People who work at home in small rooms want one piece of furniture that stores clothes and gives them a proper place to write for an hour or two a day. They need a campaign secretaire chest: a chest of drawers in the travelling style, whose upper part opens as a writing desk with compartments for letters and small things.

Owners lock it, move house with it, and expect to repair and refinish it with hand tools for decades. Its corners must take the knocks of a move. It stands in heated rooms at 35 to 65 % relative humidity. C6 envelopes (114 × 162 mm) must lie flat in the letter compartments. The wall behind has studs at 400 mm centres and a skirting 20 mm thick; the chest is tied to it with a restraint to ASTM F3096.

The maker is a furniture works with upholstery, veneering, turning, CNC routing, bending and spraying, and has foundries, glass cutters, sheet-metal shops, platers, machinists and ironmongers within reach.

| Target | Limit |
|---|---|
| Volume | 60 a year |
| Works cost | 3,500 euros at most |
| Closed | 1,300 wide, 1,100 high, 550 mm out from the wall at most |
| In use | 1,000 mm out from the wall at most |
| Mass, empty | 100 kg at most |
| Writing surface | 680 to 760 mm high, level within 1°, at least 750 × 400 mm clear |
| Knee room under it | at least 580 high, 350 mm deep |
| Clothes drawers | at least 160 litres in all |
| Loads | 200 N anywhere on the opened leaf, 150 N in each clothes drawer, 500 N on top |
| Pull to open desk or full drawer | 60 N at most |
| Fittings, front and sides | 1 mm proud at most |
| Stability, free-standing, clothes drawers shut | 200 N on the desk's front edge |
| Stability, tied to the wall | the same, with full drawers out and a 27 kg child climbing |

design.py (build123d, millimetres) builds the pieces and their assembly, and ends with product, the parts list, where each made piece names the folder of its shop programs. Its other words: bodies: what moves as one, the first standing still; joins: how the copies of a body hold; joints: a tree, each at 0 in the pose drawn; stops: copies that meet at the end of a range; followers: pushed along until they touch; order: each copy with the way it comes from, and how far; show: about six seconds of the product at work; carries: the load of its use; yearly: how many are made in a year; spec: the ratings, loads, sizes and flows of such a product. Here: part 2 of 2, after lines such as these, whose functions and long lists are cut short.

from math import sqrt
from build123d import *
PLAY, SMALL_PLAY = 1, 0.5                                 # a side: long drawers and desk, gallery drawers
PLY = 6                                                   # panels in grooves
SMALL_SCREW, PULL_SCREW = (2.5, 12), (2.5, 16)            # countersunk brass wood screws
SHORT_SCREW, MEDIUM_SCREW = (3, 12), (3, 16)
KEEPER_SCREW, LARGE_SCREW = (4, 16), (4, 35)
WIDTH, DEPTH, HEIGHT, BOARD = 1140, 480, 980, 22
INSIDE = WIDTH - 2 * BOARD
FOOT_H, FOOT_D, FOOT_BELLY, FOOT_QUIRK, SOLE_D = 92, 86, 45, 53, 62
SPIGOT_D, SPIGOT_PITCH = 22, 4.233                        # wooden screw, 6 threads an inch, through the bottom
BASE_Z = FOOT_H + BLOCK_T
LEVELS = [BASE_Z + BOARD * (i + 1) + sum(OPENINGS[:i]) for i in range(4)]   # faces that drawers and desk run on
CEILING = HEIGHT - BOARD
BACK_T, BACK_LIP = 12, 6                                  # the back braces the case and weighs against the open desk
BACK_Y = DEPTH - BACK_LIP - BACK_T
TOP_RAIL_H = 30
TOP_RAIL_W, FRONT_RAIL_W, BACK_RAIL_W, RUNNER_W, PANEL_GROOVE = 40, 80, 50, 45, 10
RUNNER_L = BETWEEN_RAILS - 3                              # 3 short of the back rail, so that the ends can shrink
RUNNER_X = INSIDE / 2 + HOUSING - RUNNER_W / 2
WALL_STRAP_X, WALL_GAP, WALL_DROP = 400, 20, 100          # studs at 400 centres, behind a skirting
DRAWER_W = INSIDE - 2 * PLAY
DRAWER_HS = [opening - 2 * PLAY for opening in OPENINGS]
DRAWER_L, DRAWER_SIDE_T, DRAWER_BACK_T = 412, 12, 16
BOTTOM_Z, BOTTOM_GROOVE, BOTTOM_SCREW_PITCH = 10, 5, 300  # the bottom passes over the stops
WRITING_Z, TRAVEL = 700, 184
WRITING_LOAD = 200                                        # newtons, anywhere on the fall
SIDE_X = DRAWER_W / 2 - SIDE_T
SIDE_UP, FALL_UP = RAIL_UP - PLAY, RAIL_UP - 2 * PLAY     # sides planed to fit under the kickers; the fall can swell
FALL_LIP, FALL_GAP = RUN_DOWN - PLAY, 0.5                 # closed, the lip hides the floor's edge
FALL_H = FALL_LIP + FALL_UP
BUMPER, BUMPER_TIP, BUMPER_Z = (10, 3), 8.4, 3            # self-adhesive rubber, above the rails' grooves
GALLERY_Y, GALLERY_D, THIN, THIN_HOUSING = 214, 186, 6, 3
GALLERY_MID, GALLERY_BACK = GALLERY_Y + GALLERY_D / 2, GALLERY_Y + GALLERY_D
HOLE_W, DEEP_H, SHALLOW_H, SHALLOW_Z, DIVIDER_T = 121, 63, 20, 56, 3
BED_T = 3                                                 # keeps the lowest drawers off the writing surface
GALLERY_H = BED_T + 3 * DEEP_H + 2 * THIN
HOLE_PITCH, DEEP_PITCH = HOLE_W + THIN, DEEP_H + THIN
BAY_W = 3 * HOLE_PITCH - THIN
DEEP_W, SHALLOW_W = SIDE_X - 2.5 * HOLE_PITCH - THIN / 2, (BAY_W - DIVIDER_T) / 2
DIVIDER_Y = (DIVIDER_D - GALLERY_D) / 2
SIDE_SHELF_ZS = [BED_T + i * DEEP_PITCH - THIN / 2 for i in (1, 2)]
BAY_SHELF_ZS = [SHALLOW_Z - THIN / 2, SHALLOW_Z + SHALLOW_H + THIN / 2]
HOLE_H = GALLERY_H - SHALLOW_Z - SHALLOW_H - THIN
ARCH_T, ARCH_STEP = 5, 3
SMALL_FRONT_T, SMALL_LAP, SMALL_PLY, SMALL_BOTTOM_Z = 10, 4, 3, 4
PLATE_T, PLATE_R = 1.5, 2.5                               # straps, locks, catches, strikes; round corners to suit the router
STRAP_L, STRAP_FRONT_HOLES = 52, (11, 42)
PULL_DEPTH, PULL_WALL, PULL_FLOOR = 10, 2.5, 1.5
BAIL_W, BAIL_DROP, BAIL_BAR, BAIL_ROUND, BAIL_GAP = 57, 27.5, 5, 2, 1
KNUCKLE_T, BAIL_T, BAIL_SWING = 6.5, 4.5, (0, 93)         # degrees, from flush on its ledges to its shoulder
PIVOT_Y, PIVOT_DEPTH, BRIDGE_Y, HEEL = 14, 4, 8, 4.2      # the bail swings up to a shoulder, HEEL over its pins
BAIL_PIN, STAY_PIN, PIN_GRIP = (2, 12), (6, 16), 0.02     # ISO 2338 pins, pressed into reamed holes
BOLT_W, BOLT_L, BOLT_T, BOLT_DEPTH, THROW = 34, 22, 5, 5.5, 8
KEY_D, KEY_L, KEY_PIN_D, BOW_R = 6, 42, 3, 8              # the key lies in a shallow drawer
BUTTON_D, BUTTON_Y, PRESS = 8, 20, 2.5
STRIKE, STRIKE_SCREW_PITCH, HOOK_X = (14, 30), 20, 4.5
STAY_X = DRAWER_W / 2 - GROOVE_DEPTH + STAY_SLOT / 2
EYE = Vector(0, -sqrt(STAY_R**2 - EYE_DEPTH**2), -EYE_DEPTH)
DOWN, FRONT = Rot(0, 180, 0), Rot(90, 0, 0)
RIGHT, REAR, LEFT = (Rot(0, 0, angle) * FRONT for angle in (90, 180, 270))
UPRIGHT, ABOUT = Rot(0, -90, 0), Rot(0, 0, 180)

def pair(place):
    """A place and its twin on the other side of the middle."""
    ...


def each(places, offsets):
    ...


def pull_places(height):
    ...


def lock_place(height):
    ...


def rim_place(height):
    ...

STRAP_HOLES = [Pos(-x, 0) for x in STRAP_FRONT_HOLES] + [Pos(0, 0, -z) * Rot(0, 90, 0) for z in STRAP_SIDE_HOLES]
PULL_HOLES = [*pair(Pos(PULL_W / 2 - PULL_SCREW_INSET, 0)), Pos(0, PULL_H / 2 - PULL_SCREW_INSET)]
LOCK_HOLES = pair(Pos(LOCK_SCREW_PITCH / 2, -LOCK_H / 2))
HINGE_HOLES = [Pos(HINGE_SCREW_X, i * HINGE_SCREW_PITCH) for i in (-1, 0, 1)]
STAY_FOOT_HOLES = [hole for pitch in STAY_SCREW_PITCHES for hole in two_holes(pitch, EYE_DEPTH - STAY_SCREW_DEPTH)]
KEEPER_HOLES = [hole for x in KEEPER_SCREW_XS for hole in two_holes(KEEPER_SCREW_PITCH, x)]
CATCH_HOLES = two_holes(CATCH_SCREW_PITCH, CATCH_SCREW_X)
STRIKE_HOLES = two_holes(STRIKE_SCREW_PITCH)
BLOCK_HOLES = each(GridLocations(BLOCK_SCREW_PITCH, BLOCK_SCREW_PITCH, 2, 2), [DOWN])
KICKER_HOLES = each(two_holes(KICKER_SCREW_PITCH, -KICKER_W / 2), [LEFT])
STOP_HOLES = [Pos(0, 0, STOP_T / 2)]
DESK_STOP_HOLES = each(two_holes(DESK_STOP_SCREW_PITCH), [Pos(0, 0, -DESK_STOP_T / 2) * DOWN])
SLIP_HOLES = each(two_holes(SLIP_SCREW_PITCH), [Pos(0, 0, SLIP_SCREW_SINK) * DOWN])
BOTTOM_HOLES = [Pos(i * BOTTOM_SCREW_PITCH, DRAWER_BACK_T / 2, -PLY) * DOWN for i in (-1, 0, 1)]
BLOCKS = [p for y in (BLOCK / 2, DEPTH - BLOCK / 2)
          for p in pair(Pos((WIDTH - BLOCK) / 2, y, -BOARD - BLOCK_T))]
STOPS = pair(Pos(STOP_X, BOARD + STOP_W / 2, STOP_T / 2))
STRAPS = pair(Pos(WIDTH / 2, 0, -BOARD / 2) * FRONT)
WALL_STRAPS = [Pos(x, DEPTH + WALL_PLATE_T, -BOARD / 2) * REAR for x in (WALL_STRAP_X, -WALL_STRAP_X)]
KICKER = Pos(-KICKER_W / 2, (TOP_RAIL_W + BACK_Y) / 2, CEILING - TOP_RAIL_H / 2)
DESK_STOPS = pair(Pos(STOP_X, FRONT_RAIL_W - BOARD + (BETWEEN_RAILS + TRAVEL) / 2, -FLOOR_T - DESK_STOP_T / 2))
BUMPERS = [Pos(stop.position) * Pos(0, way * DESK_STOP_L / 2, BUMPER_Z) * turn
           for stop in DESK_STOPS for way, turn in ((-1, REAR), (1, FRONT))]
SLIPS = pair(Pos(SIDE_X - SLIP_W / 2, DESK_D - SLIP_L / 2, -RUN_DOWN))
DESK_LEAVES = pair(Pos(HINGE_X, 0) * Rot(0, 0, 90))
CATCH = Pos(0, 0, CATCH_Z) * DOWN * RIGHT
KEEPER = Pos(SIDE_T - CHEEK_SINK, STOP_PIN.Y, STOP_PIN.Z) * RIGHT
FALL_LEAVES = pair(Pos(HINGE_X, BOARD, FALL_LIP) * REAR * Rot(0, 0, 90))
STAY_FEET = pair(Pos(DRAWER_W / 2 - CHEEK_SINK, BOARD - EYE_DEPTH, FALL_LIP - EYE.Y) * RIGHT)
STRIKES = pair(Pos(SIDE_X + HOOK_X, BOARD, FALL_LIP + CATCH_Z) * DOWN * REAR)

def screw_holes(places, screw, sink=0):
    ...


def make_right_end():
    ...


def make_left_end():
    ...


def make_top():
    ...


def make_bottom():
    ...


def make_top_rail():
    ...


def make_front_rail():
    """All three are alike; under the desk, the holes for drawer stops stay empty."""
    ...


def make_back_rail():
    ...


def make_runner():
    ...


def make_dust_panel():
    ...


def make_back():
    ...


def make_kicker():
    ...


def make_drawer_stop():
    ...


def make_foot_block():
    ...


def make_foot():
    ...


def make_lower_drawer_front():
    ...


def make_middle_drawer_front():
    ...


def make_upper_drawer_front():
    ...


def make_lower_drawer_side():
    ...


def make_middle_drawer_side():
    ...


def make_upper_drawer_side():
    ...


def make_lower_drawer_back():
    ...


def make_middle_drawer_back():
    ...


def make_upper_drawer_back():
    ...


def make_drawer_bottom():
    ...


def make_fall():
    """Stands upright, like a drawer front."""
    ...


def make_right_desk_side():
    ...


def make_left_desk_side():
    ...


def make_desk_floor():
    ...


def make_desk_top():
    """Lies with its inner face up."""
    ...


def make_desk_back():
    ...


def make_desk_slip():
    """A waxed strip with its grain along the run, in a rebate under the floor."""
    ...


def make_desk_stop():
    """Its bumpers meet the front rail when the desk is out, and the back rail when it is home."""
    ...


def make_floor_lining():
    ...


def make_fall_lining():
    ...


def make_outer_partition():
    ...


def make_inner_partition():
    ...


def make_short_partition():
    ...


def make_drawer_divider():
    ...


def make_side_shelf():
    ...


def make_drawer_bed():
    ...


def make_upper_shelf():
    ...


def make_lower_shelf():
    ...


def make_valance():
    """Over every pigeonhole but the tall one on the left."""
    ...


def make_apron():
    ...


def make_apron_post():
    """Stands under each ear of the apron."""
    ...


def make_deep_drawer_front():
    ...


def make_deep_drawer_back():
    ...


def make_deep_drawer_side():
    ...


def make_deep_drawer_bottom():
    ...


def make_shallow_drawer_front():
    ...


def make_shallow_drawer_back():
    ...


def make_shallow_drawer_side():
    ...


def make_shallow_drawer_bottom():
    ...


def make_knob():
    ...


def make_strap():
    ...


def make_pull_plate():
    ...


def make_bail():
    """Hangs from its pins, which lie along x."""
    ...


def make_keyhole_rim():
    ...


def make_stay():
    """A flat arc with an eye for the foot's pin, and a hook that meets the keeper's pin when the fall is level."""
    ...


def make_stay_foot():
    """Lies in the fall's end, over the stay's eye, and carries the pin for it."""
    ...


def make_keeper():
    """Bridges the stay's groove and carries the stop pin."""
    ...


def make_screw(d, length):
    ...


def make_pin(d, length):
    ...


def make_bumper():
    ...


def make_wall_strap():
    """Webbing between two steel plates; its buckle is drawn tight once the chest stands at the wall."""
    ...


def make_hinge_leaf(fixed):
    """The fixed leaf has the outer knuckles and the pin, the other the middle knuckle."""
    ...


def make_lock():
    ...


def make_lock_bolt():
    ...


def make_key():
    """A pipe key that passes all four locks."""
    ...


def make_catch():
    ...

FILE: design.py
def make_catch_button():
    with BuildPart() as button:
        with BuildSketch(Plane.XZ):   # the tongue, whose nose stands behind the strike's barb
            Polygon((1.6, -8.5), (26, -8.5), (26, -1.5), (14, -1.5), (14, -7.3), (5.8, -7.3), (5.8, -5), (1.6, -5), align=None)
        extrude(amount=5, both=True)
        with Locations((BUTTON_Y, 0)):
            Cylinder(BUTTON_D / 2, 2 * (PRESS + 1))
        fillet(button.edges().sort_by(Axis.Z)[-1], 1)
    return button.part


def make_strike():
    with BuildPart() as strike:
        with BuildSketch():
            RectangleRounded(*STRIKE, PLATE_R)
        extrude(amount=-PLATE_T)
        screw_holes(STRIKE_HOLES, SMALL_SCREW)
        with BuildSketch(Plane.XZ):   # hook with a sloping lead-in; its barb passes the tongue by 0.7
            Polygon((-2.5, 0), (0, 0), (0, 6.5), (2.5, 6.5), (-0.5, 12.5), (-2.5, 12.5), align=None)
        extrude(amount=3, both=True)
    return strike.part


# Places in the chest
DRAWERS = [Pos(0, 0, level) for level in LEVELS[:3]]
FRAMES = [Pos(0, 0, level) for level in LEVELS[1:]]
DESK = Pos(0, BOARD - TRAVEL, WRITING_Z)
FALL = DESK * FRONT * Pos(0, -BOARD, -FALL_LIP)
GALLERY = DESK * Pos(0, GALLERY_MID)
FRONTS = [*zip(DRAWERS, DRAWER_HS), (FALL, FALL_H)]
PULLS = [front * pull for front, height in FRONTS for pull in pull_places(height)]
PIVOTS = each(PULLS, [Pos(0, PIVOT_Y, -PIVOT_DEPTH)])
BAIL_ANGLES = [0] * 6 + [90] * 2   # under the open fall the bails hang out of their pockets
LOCKS = [front * lock_place(height) for front, height in FRONTS]
DEEP = [GALLERY * Pos(side * (SIDE_X - DEEP_W / 2), 0, BED_T + i * DEEP_PITCH) for side in (1, -1) for i in range(3)]
SHALLOW = [GALLERY * Pos(side * (BAY_W - SHALLOW_W) / 2, 0, SHALLOW_Z) for side in (1, -1)]
CATCHES = pair(DESK * Pos(SIDE_X, 0) * CATCH)
STAYS = [DESK * Pos(x, 0) for x in (STAY_X, -STAY_X)]

if __name__ == "__main__":
    small_screw, short_screw = make_screw(*SMALL_SCREW), make_screw(*SHORT_SCREW)
    medium_screw, large_screw = make_screw(*MEDIUM_SCREW), make_screw(*LARGE_SCREW)
    blocks, stops = each(DRAWERS[:1], BLOCKS), each(DRAWERS, STOPS)
    straps = each([DRAWERS[0], *FRAMES, Pos(0, 0, HEIGHT)], STRAPS)
    kickers = pair(Pos(INSIDE / 2, 0) * KICKER)
    frame_middle = Pos(0, FRONT_RAIL_W + RUNNER_L / 2, -BOARD / 2)
    sides, rear = pair(Pos(DRAWER_W / 2 - DRAWER_SIDE_T, BOARD + DRAWER_L / 2)), Pos(0, BOARD + DRAWER_L, BOTTOM_Z + PLY)
    keepers, stay_feet, strikes = pair(DESK * Pos(SIDE_X, 0) * KEEPER), each([FALL], STAY_FEET), each([FALL], STRIKES)
    desk_stops, slips, wall_straps = each([DESK], DESK_STOPS), each([DESK], SLIPS), each([Pos(0, 0, HEIGHT)], WALL_STRAPS)
    leaves = each([DESK], DESK_LEAVES) + each([FALL], FALL_LEAVES)
    face, tail = Pos(0, -GALLERY_D / 2), Pos(0, GALLERY_D / 2) * ABOUT
    side_shelves = [p for z in SIDE_SHELF_ZS for p in pair(GALLERY * Pos(SIDE_X - DEEP_W / 2, 0, z))]

    valances = [GALLERY * face * Pos(i * HOLE_PITCH, 0, GALLERY_H) * FRONT for i in (-1, 0, 1, 2)]
    knobs = [p * face * Pos(0, 0, h / 2 - SMALL_PLAY) * FRONT for row, h in ((DEEP, DEEP_H), (SHALLOW, SHALLOW_H)) for p in row]
    assembly = Compound(children=[
        Pos(INSIDE / 2, 0) * make_right_end(),  # Right end-1
        Pos(-INSIDE / 2, 0) * make_left_end(),  # Left end-1
        Pos(0, 0, CEILING) * DOWN * make_top(),  # Top-1
        DRAWERS[0] * make_bottom(),  # Bottom-1
        Pos(0, TOP_RAIL_W / 2, CEILING - TOP_RAIL_H / 2) * make_top_rail(),  # Top rail-1
        Pos(0, BACK_Y + BACK_T / 2, (LEVELS[0] + CEILING) / 2) * FRONT * make_back(),  # Back-1
        *each(FRAMES, [make_front_rail()]),  # Front rail
        *each(FRAMES, [Pos(0, BACK_Y - BACK_RAIL_W / 2, -BOARD / 2) * make_back_rail()]),  # Back rail
        *each(each(FRAMES, pair(frame_middle * Pos(RUNNER_X, 0))), [make_runner()]),  # Runner
        *each(FRAMES[:2], [frame_middle * make_dust_panel()]),  # Dust panel
        *each(kickers, [make_kicker()]),  # Kicker
        *each(stops, [make_drawer_stop()]),  # Drawer stop
        *each(blocks, [make_foot_block()]),  # Foot block
        *each(blocks, [Pos(0, 0, -FOOT_H) * make_foot()]),  # Foot
        *each(straps, [make_strap()]),  # Strap
        DRAWERS[0] * make_lower_drawer_front(),  # Lower drawer front-1
        DRAWERS[1] * make_middle_drawer_front(),  # Middle drawer front-1
        DRAWERS[2] * make_upper_drawer_front(),  # Upper drawer front-1
        *each(DRAWERS[0] * sides, [make_lower_drawer_side()]),  # Lower drawer side
        *each(DRAWERS[1] * sides, [make_middle_drawer_side()]),  # Middle drawer side
        *each(DRAWERS[2] * sides, [make_upper_drawer_side()]),  # Upper drawer side
        DRAWERS[0] * rear * make_lower_drawer_back(),  # Lower drawer back-1
        DRAWERS[1] * rear * make_middle_drawer_back(),  # Middle drawer back-1
        DRAWERS[2] * rear * make_upper_drawer_back(),  # Upper drawer back-1
        *each(DRAWERS, [rear * make_drawer_bottom()]),  # Drawer bottom
        DESK * Pos(SIDE_X, 0) * make_right_desk_side(),  # Right desk side-1
        DESK * Pos(-SIDE_X, 0) * make_left_desk_side(),  # Left desk side-1
        DESK * make_desk_floor(),  # Desk floor-1
        DESK * Pos(0, 0, GALLERY_H) * DOWN * make_desk_top(),  # Desk top-1
        DESK * Pos(0, GALLERY_BACK + PLY / 2, GALLERY_H / 2) * FRONT * make_desk_back(),  # Desk back-1
        *each(desk_stops, [make_desk_stop()]),  # Desk stop
        *each(slips, [make_desk_slip()]),  # Desk slip
        FALL * make_fall(),  # Fall-1
        DESK * make_floor_lining(),  # Floor lining-1
        DESK * ABOUT * make_fall_lining(),  # Fall lining-1
        *each(pair(GALLERY * Pos(2.5 * HOLE_PITCH, 0, GALLERY_H / 2) * ABOUT * UPRIGHT), [make_outer_partition()]),  # Outer partition
        *each(pair(GALLERY * Pos(1.5 * HOLE_PITCH, 0, GALLERY_H / 2) * UPRIGHT), [make_inner_partition()]),  # Inner partition
        *each(pair(GALLERY * Pos(HOLE_PITCH / 2, 0, GALLERY_H - HOLE_H / 2) * UPRIGHT), [make_short_partition()]),  # Short partition
        GALLERY * Pos(0, DIVIDER_Y, SHALLOW_Z + SHALLOW_H / 2) * UPRIGHT * make_drawer_divider(),  # Drawer divider-1
        *each(side_shelves, [make_side_shelf()]),  # Side shelf
        *each(DEEP[::3], [Pos(0, 0, -BED_T / 2) * make_drawer_bed()]),  # Drawer bed
        GALLERY * Pos(0, 0, BAY_SHELF_ZS[0]) * make_lower_shelf(),  # Lower shelf-1
        GALLERY * Pos(0, 0, BAY_SHELF_ZS[1]) * make_upper_shelf(),  # Upper shelf-1
        *each(valances, [make_valance()]),  # Valance
        GALLERY * face * Pos(0, 0, SHALLOW_Z) * FRONT * make_apron(),  # Apron-1
        *each(pair(GALLERY * face * Pos((BAY_W - THIN) / 2, ARCH_T / 2)), [make_apron_post()]),  # Apron post
        *each(DEEP, [face * make_deep_drawer_front()]),  # Deep drawer front
        *each(DEEP, [tail * make_deep_drawer_back()]),  # Deep drawer back
        *each(each(DEEP, pair(Pos(DEEP_W / 2 - SMALL_PLAY, 0))), [make_deep_drawer_side()]),  # Deep drawer side
        *each(DEEP, [Pos(0, 0, SMALL_BOTTOM_Z + SMALL_PLY / 2) * make_deep_drawer_bottom()]),  # Deep drawer bottom
        *each(SHALLOW, [face * make_shallow_drawer_front()]),  # Shallow drawer front
        *each(SHALLOW, [tail * make_shallow_drawer_back()]),  # Shallow drawer back
        *each(each(SHALLOW, pair(Pos(SHALLOW_W / 2 - SMALL_PLAY, 0))), [make_shallow_drawer_side()]),  # Shallow drawer side
        *each(SHALLOW, [Pos(0, 0, SMALL_BOTTOM_Z + SMALL_PLY / 2) * make_shallow_drawer_bottom()]),  # Shallow drawer bottom
        *each(knobs, [make_knob()]),  # Knob
        *each(PULLS, [make_pull_plate()]),  # Pull plate
        *each([pivot * Rot(-angle, 0, 0) for pivot, angle in zip(PIVOTS, BAIL_ANGLES)], [make_bail()]),  # Bail
        *each([front * rim_place(height) for front, height in FRONTS], [make_keyhole_rim()]),  # Keyhole rim
        *each(STAYS, [make_stay()]),  # Stay
        *each(stay_feet, [make_stay_foot()]),  # Stay foot
        *each(keepers, [make_keeper()]),  # Keeper
        *each(DESK * BUMPERS, [make_bumper()]),  # Bumper
        *each(wall_straps, [make_wall_strap()]),  # Wall strap
        *each(LOCKS, [make_lock()]),  # Lock
        *each(LOCKS, [make_lock_bolt()]),  # Lock bolt
        SHALLOW[0] * Pos(0, 0, SMALL_BOTTOM_Z + SMALL_PLY + KEY_D / 2) * make_key(),  # Key-1
        *each(leaves[:2], [make_hinge_leaf(fixed=True)]),  # Desk hinge leaf
        *each(leaves[2:], [make_hinge_leaf(fixed=False)]),  # Fall hinge leaf
        *each(CATCHES, [make_catch()]),  # Catch
        *each(CATCHES, [make_catch_button()]),  # Catch button
        *each(strikes, [make_strike()]),  # Strike
        *each(keepers + stay_feet, [DOWN * make_pin(*STAY_PIN)]),  # Stay pin
        *each(each(PIVOTS, pair(Pos(BAIL_W / 2 + BAIL_GAP + PULL_WALL, 0) * LEFT)), [make_pin(*BAIL_PIN)]),  # Bail pin
        *each(each(straps, STRAP_HOLES), [small_screw]),  # Strap screw
        *each(each(LOCKS, LOCK_HOLES), [small_screw]),  # Lock screw
        *each(each(leaves, HINGE_HOLES), [short_screw]),  # Hinge screw
        *each(each(CATCHES, CATCH_HOLES), [small_screw]),  # Catch screw
        *each(each(strikes, STRIKE_HOLES), [small_screw]),  # Strike screw
        *each(each(keepers, KEEPER_HOLES), [make_screw(*KEEPER_SCREW)]),  # Keeper screw
        *each(each(PULLS, PULL_HOLES), [make_screw(*PULL_SCREW)]),  # Pull screw
        *each(each(stay_feet, STAY_FOOT_HOLES), [large_screw]),  # Stay screw
        *each(each(stops, STOP_HOLES), [medium_screw]),  # Stop screw
        *each(each(DRAWERS, rear * BOTTOM_HOLES), [medium_screw]),  # Bottom screw
        *each(each(blocks, BLOCK_HOLES), [large_screw]),  # Block screw
        *each(each(kickers, KICKER_HOLES), [large_screw]),  # Kicker screw
        *each(each(desk_stops, DESK_STOP_HOLES), [large_screw]),  # Desk stop screw
        *each(each(slips, SLIP_HOLES), [medium_screw]),  # Slip screw
        *each(wall_straps, [large_screw]),  # Wall strap screw
    ])


# The product

def copies(piece, count=1, batch=0):
    """The names of one batch of a piece's copies."""
    return [f"{piece}-{batch * count + i + 1}" for i in range(count)]


def put(names, way, travel=40):
    return {"put": names, "from": way, "travel": travel}


def put_by(names, *moves):
    return {"put": names, "path": [[length * v for v in way] for way, length in moves]}


def slide(name, on, at, axis, travel, **more):
    return {"name": name, "type": "slide", "on": on, "moves": name, "at": at.position, "axis": axis, "range": [0, travel], **more}


def fit_front(i, outside, inside):
    """The steps that put pulls, rim and lock on a front."""
    steps = []
    for n in (2 * i + 1, 2 * i + 2):
        steps += [{"group": f"pull {n}", "steps": [{"put": [f"Pull plate-{n}"]}, put([f"Bail-{n}"], outside),
                                                   put([f"Bail pin-{2 * n - 1}"], EAST), put([f"Bail pin-{2 * n}"], WEST)]},
                  put([f"@pull {n}"], outside)]
    return steps + [put(copies("Pull screw", 6, i), outside, PULL_SCREW[1] + 1), put(copies("Keyhole rim", 1, i), outside),
                    put(copies("Lock", 1, i) + copies("Lock bolt", 1, i), inside), put(copies("Lock screw", 2, i), inside)]


def front_fittings(i):
    counts = {"Pull plate": 2, "Bail pin": 4, "Pull screw": 6, "Keyhole rim": 1, "Lock": 1, "Lock screw": 2}
    return [name for piece, count in counts.items() for name in copies(piece, count, i)]


def glue(names, others):
    return [[name, other, "glue"] for name in names for other in others]


EAST, WEST, AFT, FORE, ABOVE, BELOW = [1, 0, 0], [-1, 0, 0], [0, 1, 0], [0, -1, 0], [0, 0, 1], [0, 0, -1]
ROWS = ("Lower", "Middle", "Upper")
STAY_NAMES = ("right stay", "left stay")
ENDS, DESK_SIDES = ["Right end-1", "Left end-1"], ["Right desk side-1", "Left desk side-1"]
MADE = {
    ("mahogany", "#62281a mahogany"): [
        "Right end", "Left end", "Top", "Bottom", "Top rail", "Front rail", "Foot block", "Foot", "Fall",
        *[f"{row} drawer front" for row in ROWS], "Right desk side", "Left desk side", "Desk floor", "Desk top", "Outer partition",
        "Inner partition", "Short partition", "Drawer divider", "Side shelf", "Lower shelf", "Upper shelf", "Drawer bed"],
    ("oak", "oak"): ["Drawer stop", "Desk stop"],
    ("oak", "waxed oak"): ["Back rail", "Runner", "Kicker", "Desk slip",
                           *[f"{row} drawer {part}" for row in ROWS for part in ("side", "back")]],
    ("maple", "#d89c32 maple"): [
        "Valance", "Apron", "Apron post",
        *[f"{kind} drawer {part}" for kind in ("Deep", "Shallow") for part in ("front", "side", "back")]],
    ("plywood", "mahogany"): ["Back", "Desk back"],
    ("plywood", "plywood"): ["Dust panel", "Drawer bottom", "Deep drawer bottom", "Shallow drawer bottom"],
    ("rosewood", "rosewood"): ["Knob"],
    ("leather", "#2f5f50 leather"): ["Floor lining", "Fall lining"],
    ("brass C260", "brass"): ["Strap", "Keeper", "Stay foot"],
    ("brass C360", "brass"): ["Pull plate", "Bail"],
    ("nickel silver", "nickel silver"): ["Keyhole rim"],
    ("structural steel S355", "nickel steel"): ["Stay"],
}
BOUGHT = {
    "half-mortise drawer lock 70 x 60": ["Lock", "Lock bolt"],
    "pipe key for a drawer lock": ["Key"],
    "brass butt hinge 40 x 40": ["Desk hinge leaf", "Fall hinge leaf"],
    "sprung secretaire button catch 48 x 28": ["Catch", "Catch button"],
    "hook strike for a secretaire catch": ["Strike"],
    "WOOD {}x{}".format(*SMALL_SCREW): ["Strap screw", "Lock screw", "Catch screw", "Strike screw"],
    "WOOD {}x{}".format(*SHORT_SCREW): ["Hinge screw"],
    "WOOD {}x{}".format(*PULL_SCREW): ["Pull screw"],
    "WOOD {}x{}".format(*MEDIUM_SCREW): ["Stop screw", "Bottom screw", "Slip screw"],
    "WOOD {}x{}".format(*LARGE_SCREW): ["Block screw", "Kicker screw", "Desk stop screw"],
}
STEEL_SCREWS = {"Stay screw": LARGE_SCREW, "Keeper screw": KEEPER_SCREW, "Wall strap screw": LARGE_SCREW}
pieces = {name: {"folder": name.lower().replace(" ", "_"), "material": material, "finish": finish}
          for (material, finish), names in MADE.items() for name in names}
pieces |= {name: {"bought": article, "material": "brass", "finish": "brass"} for article, names in BOUGHT.items() for name in names}
pieces |= {name: {"bought": "WOOD {}x{}".format(*size)} for name, size in STEEL_SCREWS.items()}
pieces |= {"Bail pin": {"bought": "ISO2338 {}x{}".format(*BAIL_PIN)}, "Stay pin": {"bought": "ISO2338 {}x{}".format(*STAY_PIN)}}
pieces["Bumper"] = {"bought": "FOOT {}x{}".format(*BUMPER)}
pieces["Wall strap"] = {"bought": "furniture anti-tip strap with buckle and wall screw, ASTM F3096",
                        "material": "webbing", "finish": "black fabric"}
thread = {"d": SPIGOT_D, "pitch": SPIGOT_PITCH}
pieces["Foot"]["threads"] = [thread | {"male": True, "from": [0, 0, BASE_Z], "to": [0, 0, LEVELS[0]]}]
pieces["Bottom"]["threads"] = [thread | {"male": False, "from": [x, y, -BOARD], "to": [x, y, 0]}
                               for x, y, _ in (block.position for block in BLOCKS)]

partitions = copies("Outer partition", 2) + copies("Inner partition", 2)
bodies = {
    "case": ["Bottom-1"],
    "desk": [*DESK_SIDES, "Desk floor-1", "Desk top-1", "Desk back-1", "Floor lining-1", "Lower shelf-1", "Upper shelf-1", "Apron-1",
             "Drawer divider-1", *partitions, *copies("Hinge screw", 6), *copies("Keeper screw", 8),
             *[name for piece in ("Short partition", "Drawer bed", "Apron post", "Desk stop", "Desk slip", "Keeper", "Stay pin",
                                  "Catch", "Desk hinge leaf") for name in copies(piece, 2)],
             *[name for piece in ("Side shelf", "Valance", "Bumper", "Desk stop screw", "Slip screw", "Catch screw")
               for name in copies(piece, 4)]],
    "fall": ["Fall-1", "Fall lining-1", *front_fittings(3), *copies("Hinge screw", 6, 1),
             *copies("Stay pin", 2, 1), *copies("Stay screw", 8), *copies("Strike screw", 4),
             *[name for piece in ("Stay foot", "Strike", "Fall hinge leaf") for name in copies(piece, 2)]],
    "right stay": ["Stay-1"],
    "left stay": ["Stay-2"],
    "right catch": ["Catch button-1"],
    "left catch": ["Catch button-2"],
}
joins = [
    *glue(ENDS, ["Top-1", "Bottom-1", "Top rail-1", "Back-1", *copies("Front rail", 3), *copies("Back rail", 3)]),
    *glue(["Top-1"], ["Top rail-1"]),
    *[join for i, rail in enumerate(["Bottom-1", *copies("Front rail", 2)]) for join in glue([rail], copies("Drawer stop", 2, i))],
    *[join for i in range(3) for join in glue(copies("Front rail", 1, i), copies("Runner", 2, i))],   # dry at the back
    *[[f"Front rail-{n}", f"Dust panel-{n}", "glue"] for n in (1, 2)],                                 # likewise
    *glue(DESK_SIDES + partitions, ["Desk floor-1", "Desk top-1"]),
    *glue(DESK_SIDES, ["Desk back-1"]),
    *glue(copies("Inner partition", 2), ["Lower shelf-1", "Upper shelf-1"]),
    *glue(copies("Short partition", 2), ["Upper shelf-1", "Desk top-1"]),
    *[[f"Side shelf-{n + 1}", f"Outer partition-{n % 2 + 1}", "glue"] for n in range(4)],
    *glue(["Desk top-1"], copies("Valance", 4)),
    *glue(["Lower shelf-1"], ["Apron-1", "Drawer divider-1"]),
    *[[f"Apron post-{n}", f"Inner partition-{n}", "glue"] for n in (1, 2)],
    *glue(["Desk floor-1"], ["Floor lining-1", *copies("Drawer bed", 2)]),
    *[join for i in range(2) for join in glue(copies("Desk stop", 1, i), copies("Bumper", 2, i))],
    *glue(["Fall-1"], ["Fall lining-1", "Keyhole rim-4"]),
    *[[pin, plate, "press"] for pin, plate in zip(copies("Stay pin", 4), copies("Keeper", 2) + copies("Stay foot", 2))],
]
joints = [
    slide("desk", "case", DESK, AFT, TRAVEL, after={"fall": 90}),
    # Both catches hold the fall. Thumbs press them only to open it; as it shuts, the strikes push them aside
    {"name": "fall", "type": "hinge", "on": "desk", "moves": "fall", "at": DESK.position, "axis": WEST, "range": [0, 90],
     "after": {"right catch": PRESS, "left catch": PRESS}, "holds_by": ["Catch button-1", "Strike-1"]},
    *[{"name": name, "type": "hinge", "on": "fall", "moves": name, "at": stay.position + EYE, "axis": WEST, "range": [0, 0.4]}
      for name, stay in zip(STAY_NAMES, STAYS)],
    slide("right catch", "desk", CATCHES[0] * Pos(BUTTON_Y, 0), EAST, PRESS),
    slide("left catch", "desk", CATCHES[1] * Pos(BUTTON_Y, 0), WEST, PRESS),
]
end_stops = [   # those of desk, fall and long drawers have twins on the left
    {"joint": "desk", "at": 0, "between": ["Bumper-1", "Front rail-3"]},
    {"joint": "desk", "at": TRAVEL, "between": ["Bumper-2", "Back rail-3"]},
    {"joint": "fall", "at": 0, "between": ["Stay-1", "Stay pin-1"]},
    {"joint": "fall", "at": 90, "between": ["Fall-1", "Right desk side-1"]},
]
order = [
    {"put": ["Left end-1"]}, put(["Kicker-2"], EAST), put(copies("Kicker screw", 2, 1), EAST),

    *[step for i in range(3) for step in (
        {"group": f"frame {i + 1}", "steps": [
            {"put": copies("Front rail", 1, i)}, put(copies("Runner", 2, i), AFT),
            *[put(copies("Dust panel", 1, i), AFT, DEPTH)] * (i < 2), put(copies("Back rail", 1, i), AFT)]},
        put([f"@frame {i + 1}"], EAST))],
    put(["Top rail-1"], EAST),
    {"group": "shell", "steps": [{"put": ["Bottom-1"]}, put(["Back-1"], ABOVE), put(["Top-1"], ABOVE)]},
    put(["@shell"], EAST, WIDTH),
    {"group": "right end", "steps": [{"put": ["Right end-1"]}, put(["Kicker-1"], WEST), put(copies("Kicker screw", 2), WEST)]},
    put(["@right end"], EAST),
    put(copies("Drawer stop", 6), ABOVE), put(copies("Stop screw", 6), ABOVE),
    put(copies("Foot block", 4), BELOW), put(copies("Block screw", 16), BELOW),
    put(copies("Foot", 4), BELOW, FOOT_H),
    put(copies("Strap", 10), FORE, 2 * STRAP_L),
    *[put([name for i in batches for name in copies("Strap screw", 2, i)], way)
      for batches, way in ((range(0, 20, 2), FORE), (range(1, 20, 4), EAST), (range(3, 20, 4), WEST))],
    {"group": "desk", "steps": [
        {"put": ["Desk floor-1"]}, put(copies("Desk slip", 2), BELOW), put(copies("Slip screw", 4), BELOW),
        {"group": "middle bay", "steps": [
            {"put": ["Lower shelf-1"]}, put(["Drawer divider-1"], ABOVE), put(["Upper shelf-1"], ABOVE),
            put(copies("Short partition", 2), ABOVE), put(["Inner partition-1"], EAST), put(["Inner partition-2"], WEST)]},
        put(["@middle bay"], ABOVE), put(copies("Outer partition", 2), ABOVE), put(["Desk back-1"], ABOVE, DEPTH),
        put(["Side shelf-1", "Side shelf-3"], EAST, DEPTH), put(["Side shelf-2", "Side shelf-4"], WEST, DEPTH),
        put(["Desk top-1"], ABOVE), put(DESK_SIDES[:1], EAST), put(DESK_SIDES[1:], WEST),
        put(["Apron-1", *copies("Valance", 4), *copies("Drawer bed", 2)], FORE, DEPTH), put(copies("Apron post", 2), FORE, DEPTH),
        {"group": "fall", "steps": [{"put": ["Fall-1"]}, *fit_front(3, BELOW, ABOVE),
                                    put(copies("Strike", 2), ABOVE), put(copies("Strike screw", 4), ABOVE)]},
        put(["@fall"], FORE),
        *[step for n, outside, inside in ((1, EAST, WEST), (2, WEST, EAST)) for step in (
            put([f"Desk hinge leaf-{n}", f"Fall hinge leaf-{n}"], ABOVE),
            put(copies("Hinge screw", 3, n - 1) + copies("Hinge screw", 3, n + 1), ABOVE),
            put([f"Stay-{n}"], outside),
            {"group": f"stay foot {n}", "steps": [{"put": [f"Stay foot-{n}"]}, put([f"Stay pin-{n + 2}"], inside)]},
            put([f"@stay foot {n}"], outside), put(copies("Stay screw", 4, n - 1), outside),
            {"group": f"keeper {n}", "steps": [{"put": [f"Keeper-{n}"]}, put([f"Stay pin-{n}"], inside)]},
            put([f"@keeper {n}"], outside), put(copies("Keeper screw", 4, n - 1), outside),
            put([f"Catch-{n}", f"Catch button-{n}"], inside), put(copies("Catch screw", 2, n - 1), inside))],
        put(["Floor lining-1"], ABOVE), put(["Fall lining-1"], ABOVE)]},
    put(["@desk"], FORE, DEPTH),
    *[step for n in (1, 2) for step in (
        {"group": f"desk stop {n}", "steps": [
            {"put": [f"Desk stop-{n}"]}, put([f"Bumper-{2 * n - 1}"], FORE), put([f"Bumper-{2 * n}"], AFT)]},
        put_by([f"@desk stop {n}"], (BELOW, 60), (FORE, DEPTH)))],
    # Through the upper drawer's opening: screw, slim bit ratchet and hand take 77 of the 151 over the dust panel
    put_by(copies("Desk stop screw", 4), (BELOW, 60), (FORE, DEPTH)),
]

for i, row in enumerate(ROWS):
    name = f"{row.lower()} drawer"
    front, back, both = f"{row} drawer front-1", f"{row} drawer back-1", copies(f"{row} drawer side", 2)
    bodies[name] = [front, back, *both, *copies("Drawer bottom", 1, i), *copies("Bottom screw", 3, i), *front_fittings(i)]
    joins += glue(both, [front, back]) + glue([front], copies("Keyhole rim", 1, i))
    joints.append(slide(name, "case", DRAWERS[i], FORE, BOARD + DRAWER_L + DRAWER_BACK_T, comes_out=True))
    end_stops.append({"joint": name, "at": 0, "between": [front, f"Drawer stop-{2 * i + 1}"]})
    order += [{"group": name, "steps": [{"put": both[1:]}, put([front, back], EAST), put(both[:1], EAST),
                                        put(copies("Drawer bottom", 1, i), AFT, DEPTH), put(copies("Bottom screw", 3, i), BELOW),
                                        *fit_front(i, FORE, AFT)]},
              put([f"@{name}"], FORE, DEPTH)]

for n, (kind, i, place) in enumerate([("Deep", *p) for p in enumerate(DEEP)] + [("Shallow", *p) for p in enumerate(SHALLOW)]):
    name, knob, both = f"{kind.lower()} drawer {i + 1}", f"Knob-{n + 1}", copies(f"{kind} drawer side", 2, i)
    front, back, bottom = (f"{kind} drawer {part}-{i + 1}" for part in ("front", "back", "bottom"))
    bodies[name] = [front, back, bottom, knob, *both]
    joins += glue(both, [front, back]) + glue([front], [knob, bottom])
    joints.append(slide(name, "desk", place, FORE, GALLERY_D, comes_out=True))
    end_stops.append({"joint": name, "at": 0, "between": [back, "Desk back-1"]})
    order += [{"group": name, "steps": [{"put": [front]}, put([bottom], AFT), put([back], AFT),
                                        put(both[:1], EAST), put(both[1:], WEST), put([knob], FORE),
                                        *[put(["Key-1"], ABOVE)] * (name == "shallow drawer 1")]},
              put_by([f"@{name}"], (FORE, GALLERY_D + PLAY), (WEST if place.position.X > 0 else EAST, 20), (ABOVE, 10), (FORE, DEPTH))]

bodies["shallow drawer 1"].append("Key-1")
joins.append(["Key-1", "Shallow drawer bottom-1", "rests"])

for i, body in enumerate([f"{row.lower()} drawer" for row in ROWS] + ["fall"]):
    bodies[f"{body} bolt"] = copies("Lock bolt", 1, i)
    joints.append(slide(f"{body} bolt", body, LOCKS[i], LOCKS[i].y_axis.direction, THROW,
                        holds_by=[f"Lock-{i + 1}", f"Lock bolt-{i + 1}"]))
    for n in (2 * i, 2 * i + 1):
        name, bail, plate = f"bail {n + 1}", f"Bail-{n + 1}", f"Pull plate-{n + 1}"
        swing = [angle - BAIL_ANGLES[n] for angle in BAIL_SWING]
        bodies[name] = [bail]
        joins += [[pin, plate, "press"] for pin in copies("Bail pin", 2, n)]
        joints.append({"name": name, "type": "hinge", "on": body, "moves": name, "at": PIVOTS[n].position,
                       "axis": WEST, "range": swing, "holds_by": "hand"})
        end_stops += [{"joint": name, "at": angle, "between": [bail, plate]} for angle in swing]

order += [put(copies("Wall strap", 2), AFT), put(copies("Wall strap screw", 2), AFT)]   # the owner screws their free ends to the wall

product = {
    "name": "Campaign secretaire chest",
    "yearly": 60,
    "pieces": pieces, "bodies": bodies, "joins": joins, "joints": joints, "stops": end_stops, "order": order,
    "followers": [{"joint": name, "between": [f"Stay-{i + 1}", DESK_SIDES[i], f"Stay pin-{i + 1}"], "toward": 1}
                  for i, name in enumerate(STAY_NAMES)],   # by its weight each stay's hook rides in the groove
    "carries": [{"on": ["Fall-1"], "newtons": WRITING_LOAD}, {"on": ["Top-1"], "newtons": 500},
                *[{"on": [name], "newtons": 150} for name in copies("Drawer bottom", 3)]],
    "spec": {"size": [WIDTH, FALL_UP + TRAVEL - BOARD + DEPTH + WALL_GAP, HEIGHT],
             "loads": [{"on": "Fall-1", "newtons": WRITING_LOAD, "way": BELOW, "at": (DESK * Pos(SIDE_X, -FALL_UP)).position}]},
    "show": [
        {"move": {"deep drawer 2": 130, "shallow drawer 2": 110}, "seconds": 0.7},
        {"move": {"deep drawer 2": 0, "shallow drawer 2": 0, "right catch": PRESS, "left catch": PRESS}, "seconds": 0.6},
        {"move": {"fall": 90, "bail 7": -90, "bail 8": -90}, "seconds": 1},
        {"move": {"right catch": 0, "left catch": 0}, "seconds": 0.1},
        {"move": {"desk": TRAVEL, "bail 3": 80, "bail 4": 80}, "seconds": 0.8},
        {"move": {"middle drawer": 260}, "seconds": 0.7},
        {"move": {"middle drawer": 0, "bail 7": 0, "bail 8": 0}, "seconds": 0.7},
        {"move": {"desk": 0, "bail 3": 0, "bail 4": 0}, "seconds": 0.7},
        {"move": {"right catch": PRESS, "left catch": PRESS}, "seconds": 0.2},
        {"move": {"fall": 0}, "seconds": 1},
        {"move": {"right catch": 0, "left catch": 0}, "seconds": 0.1},
    ],
}
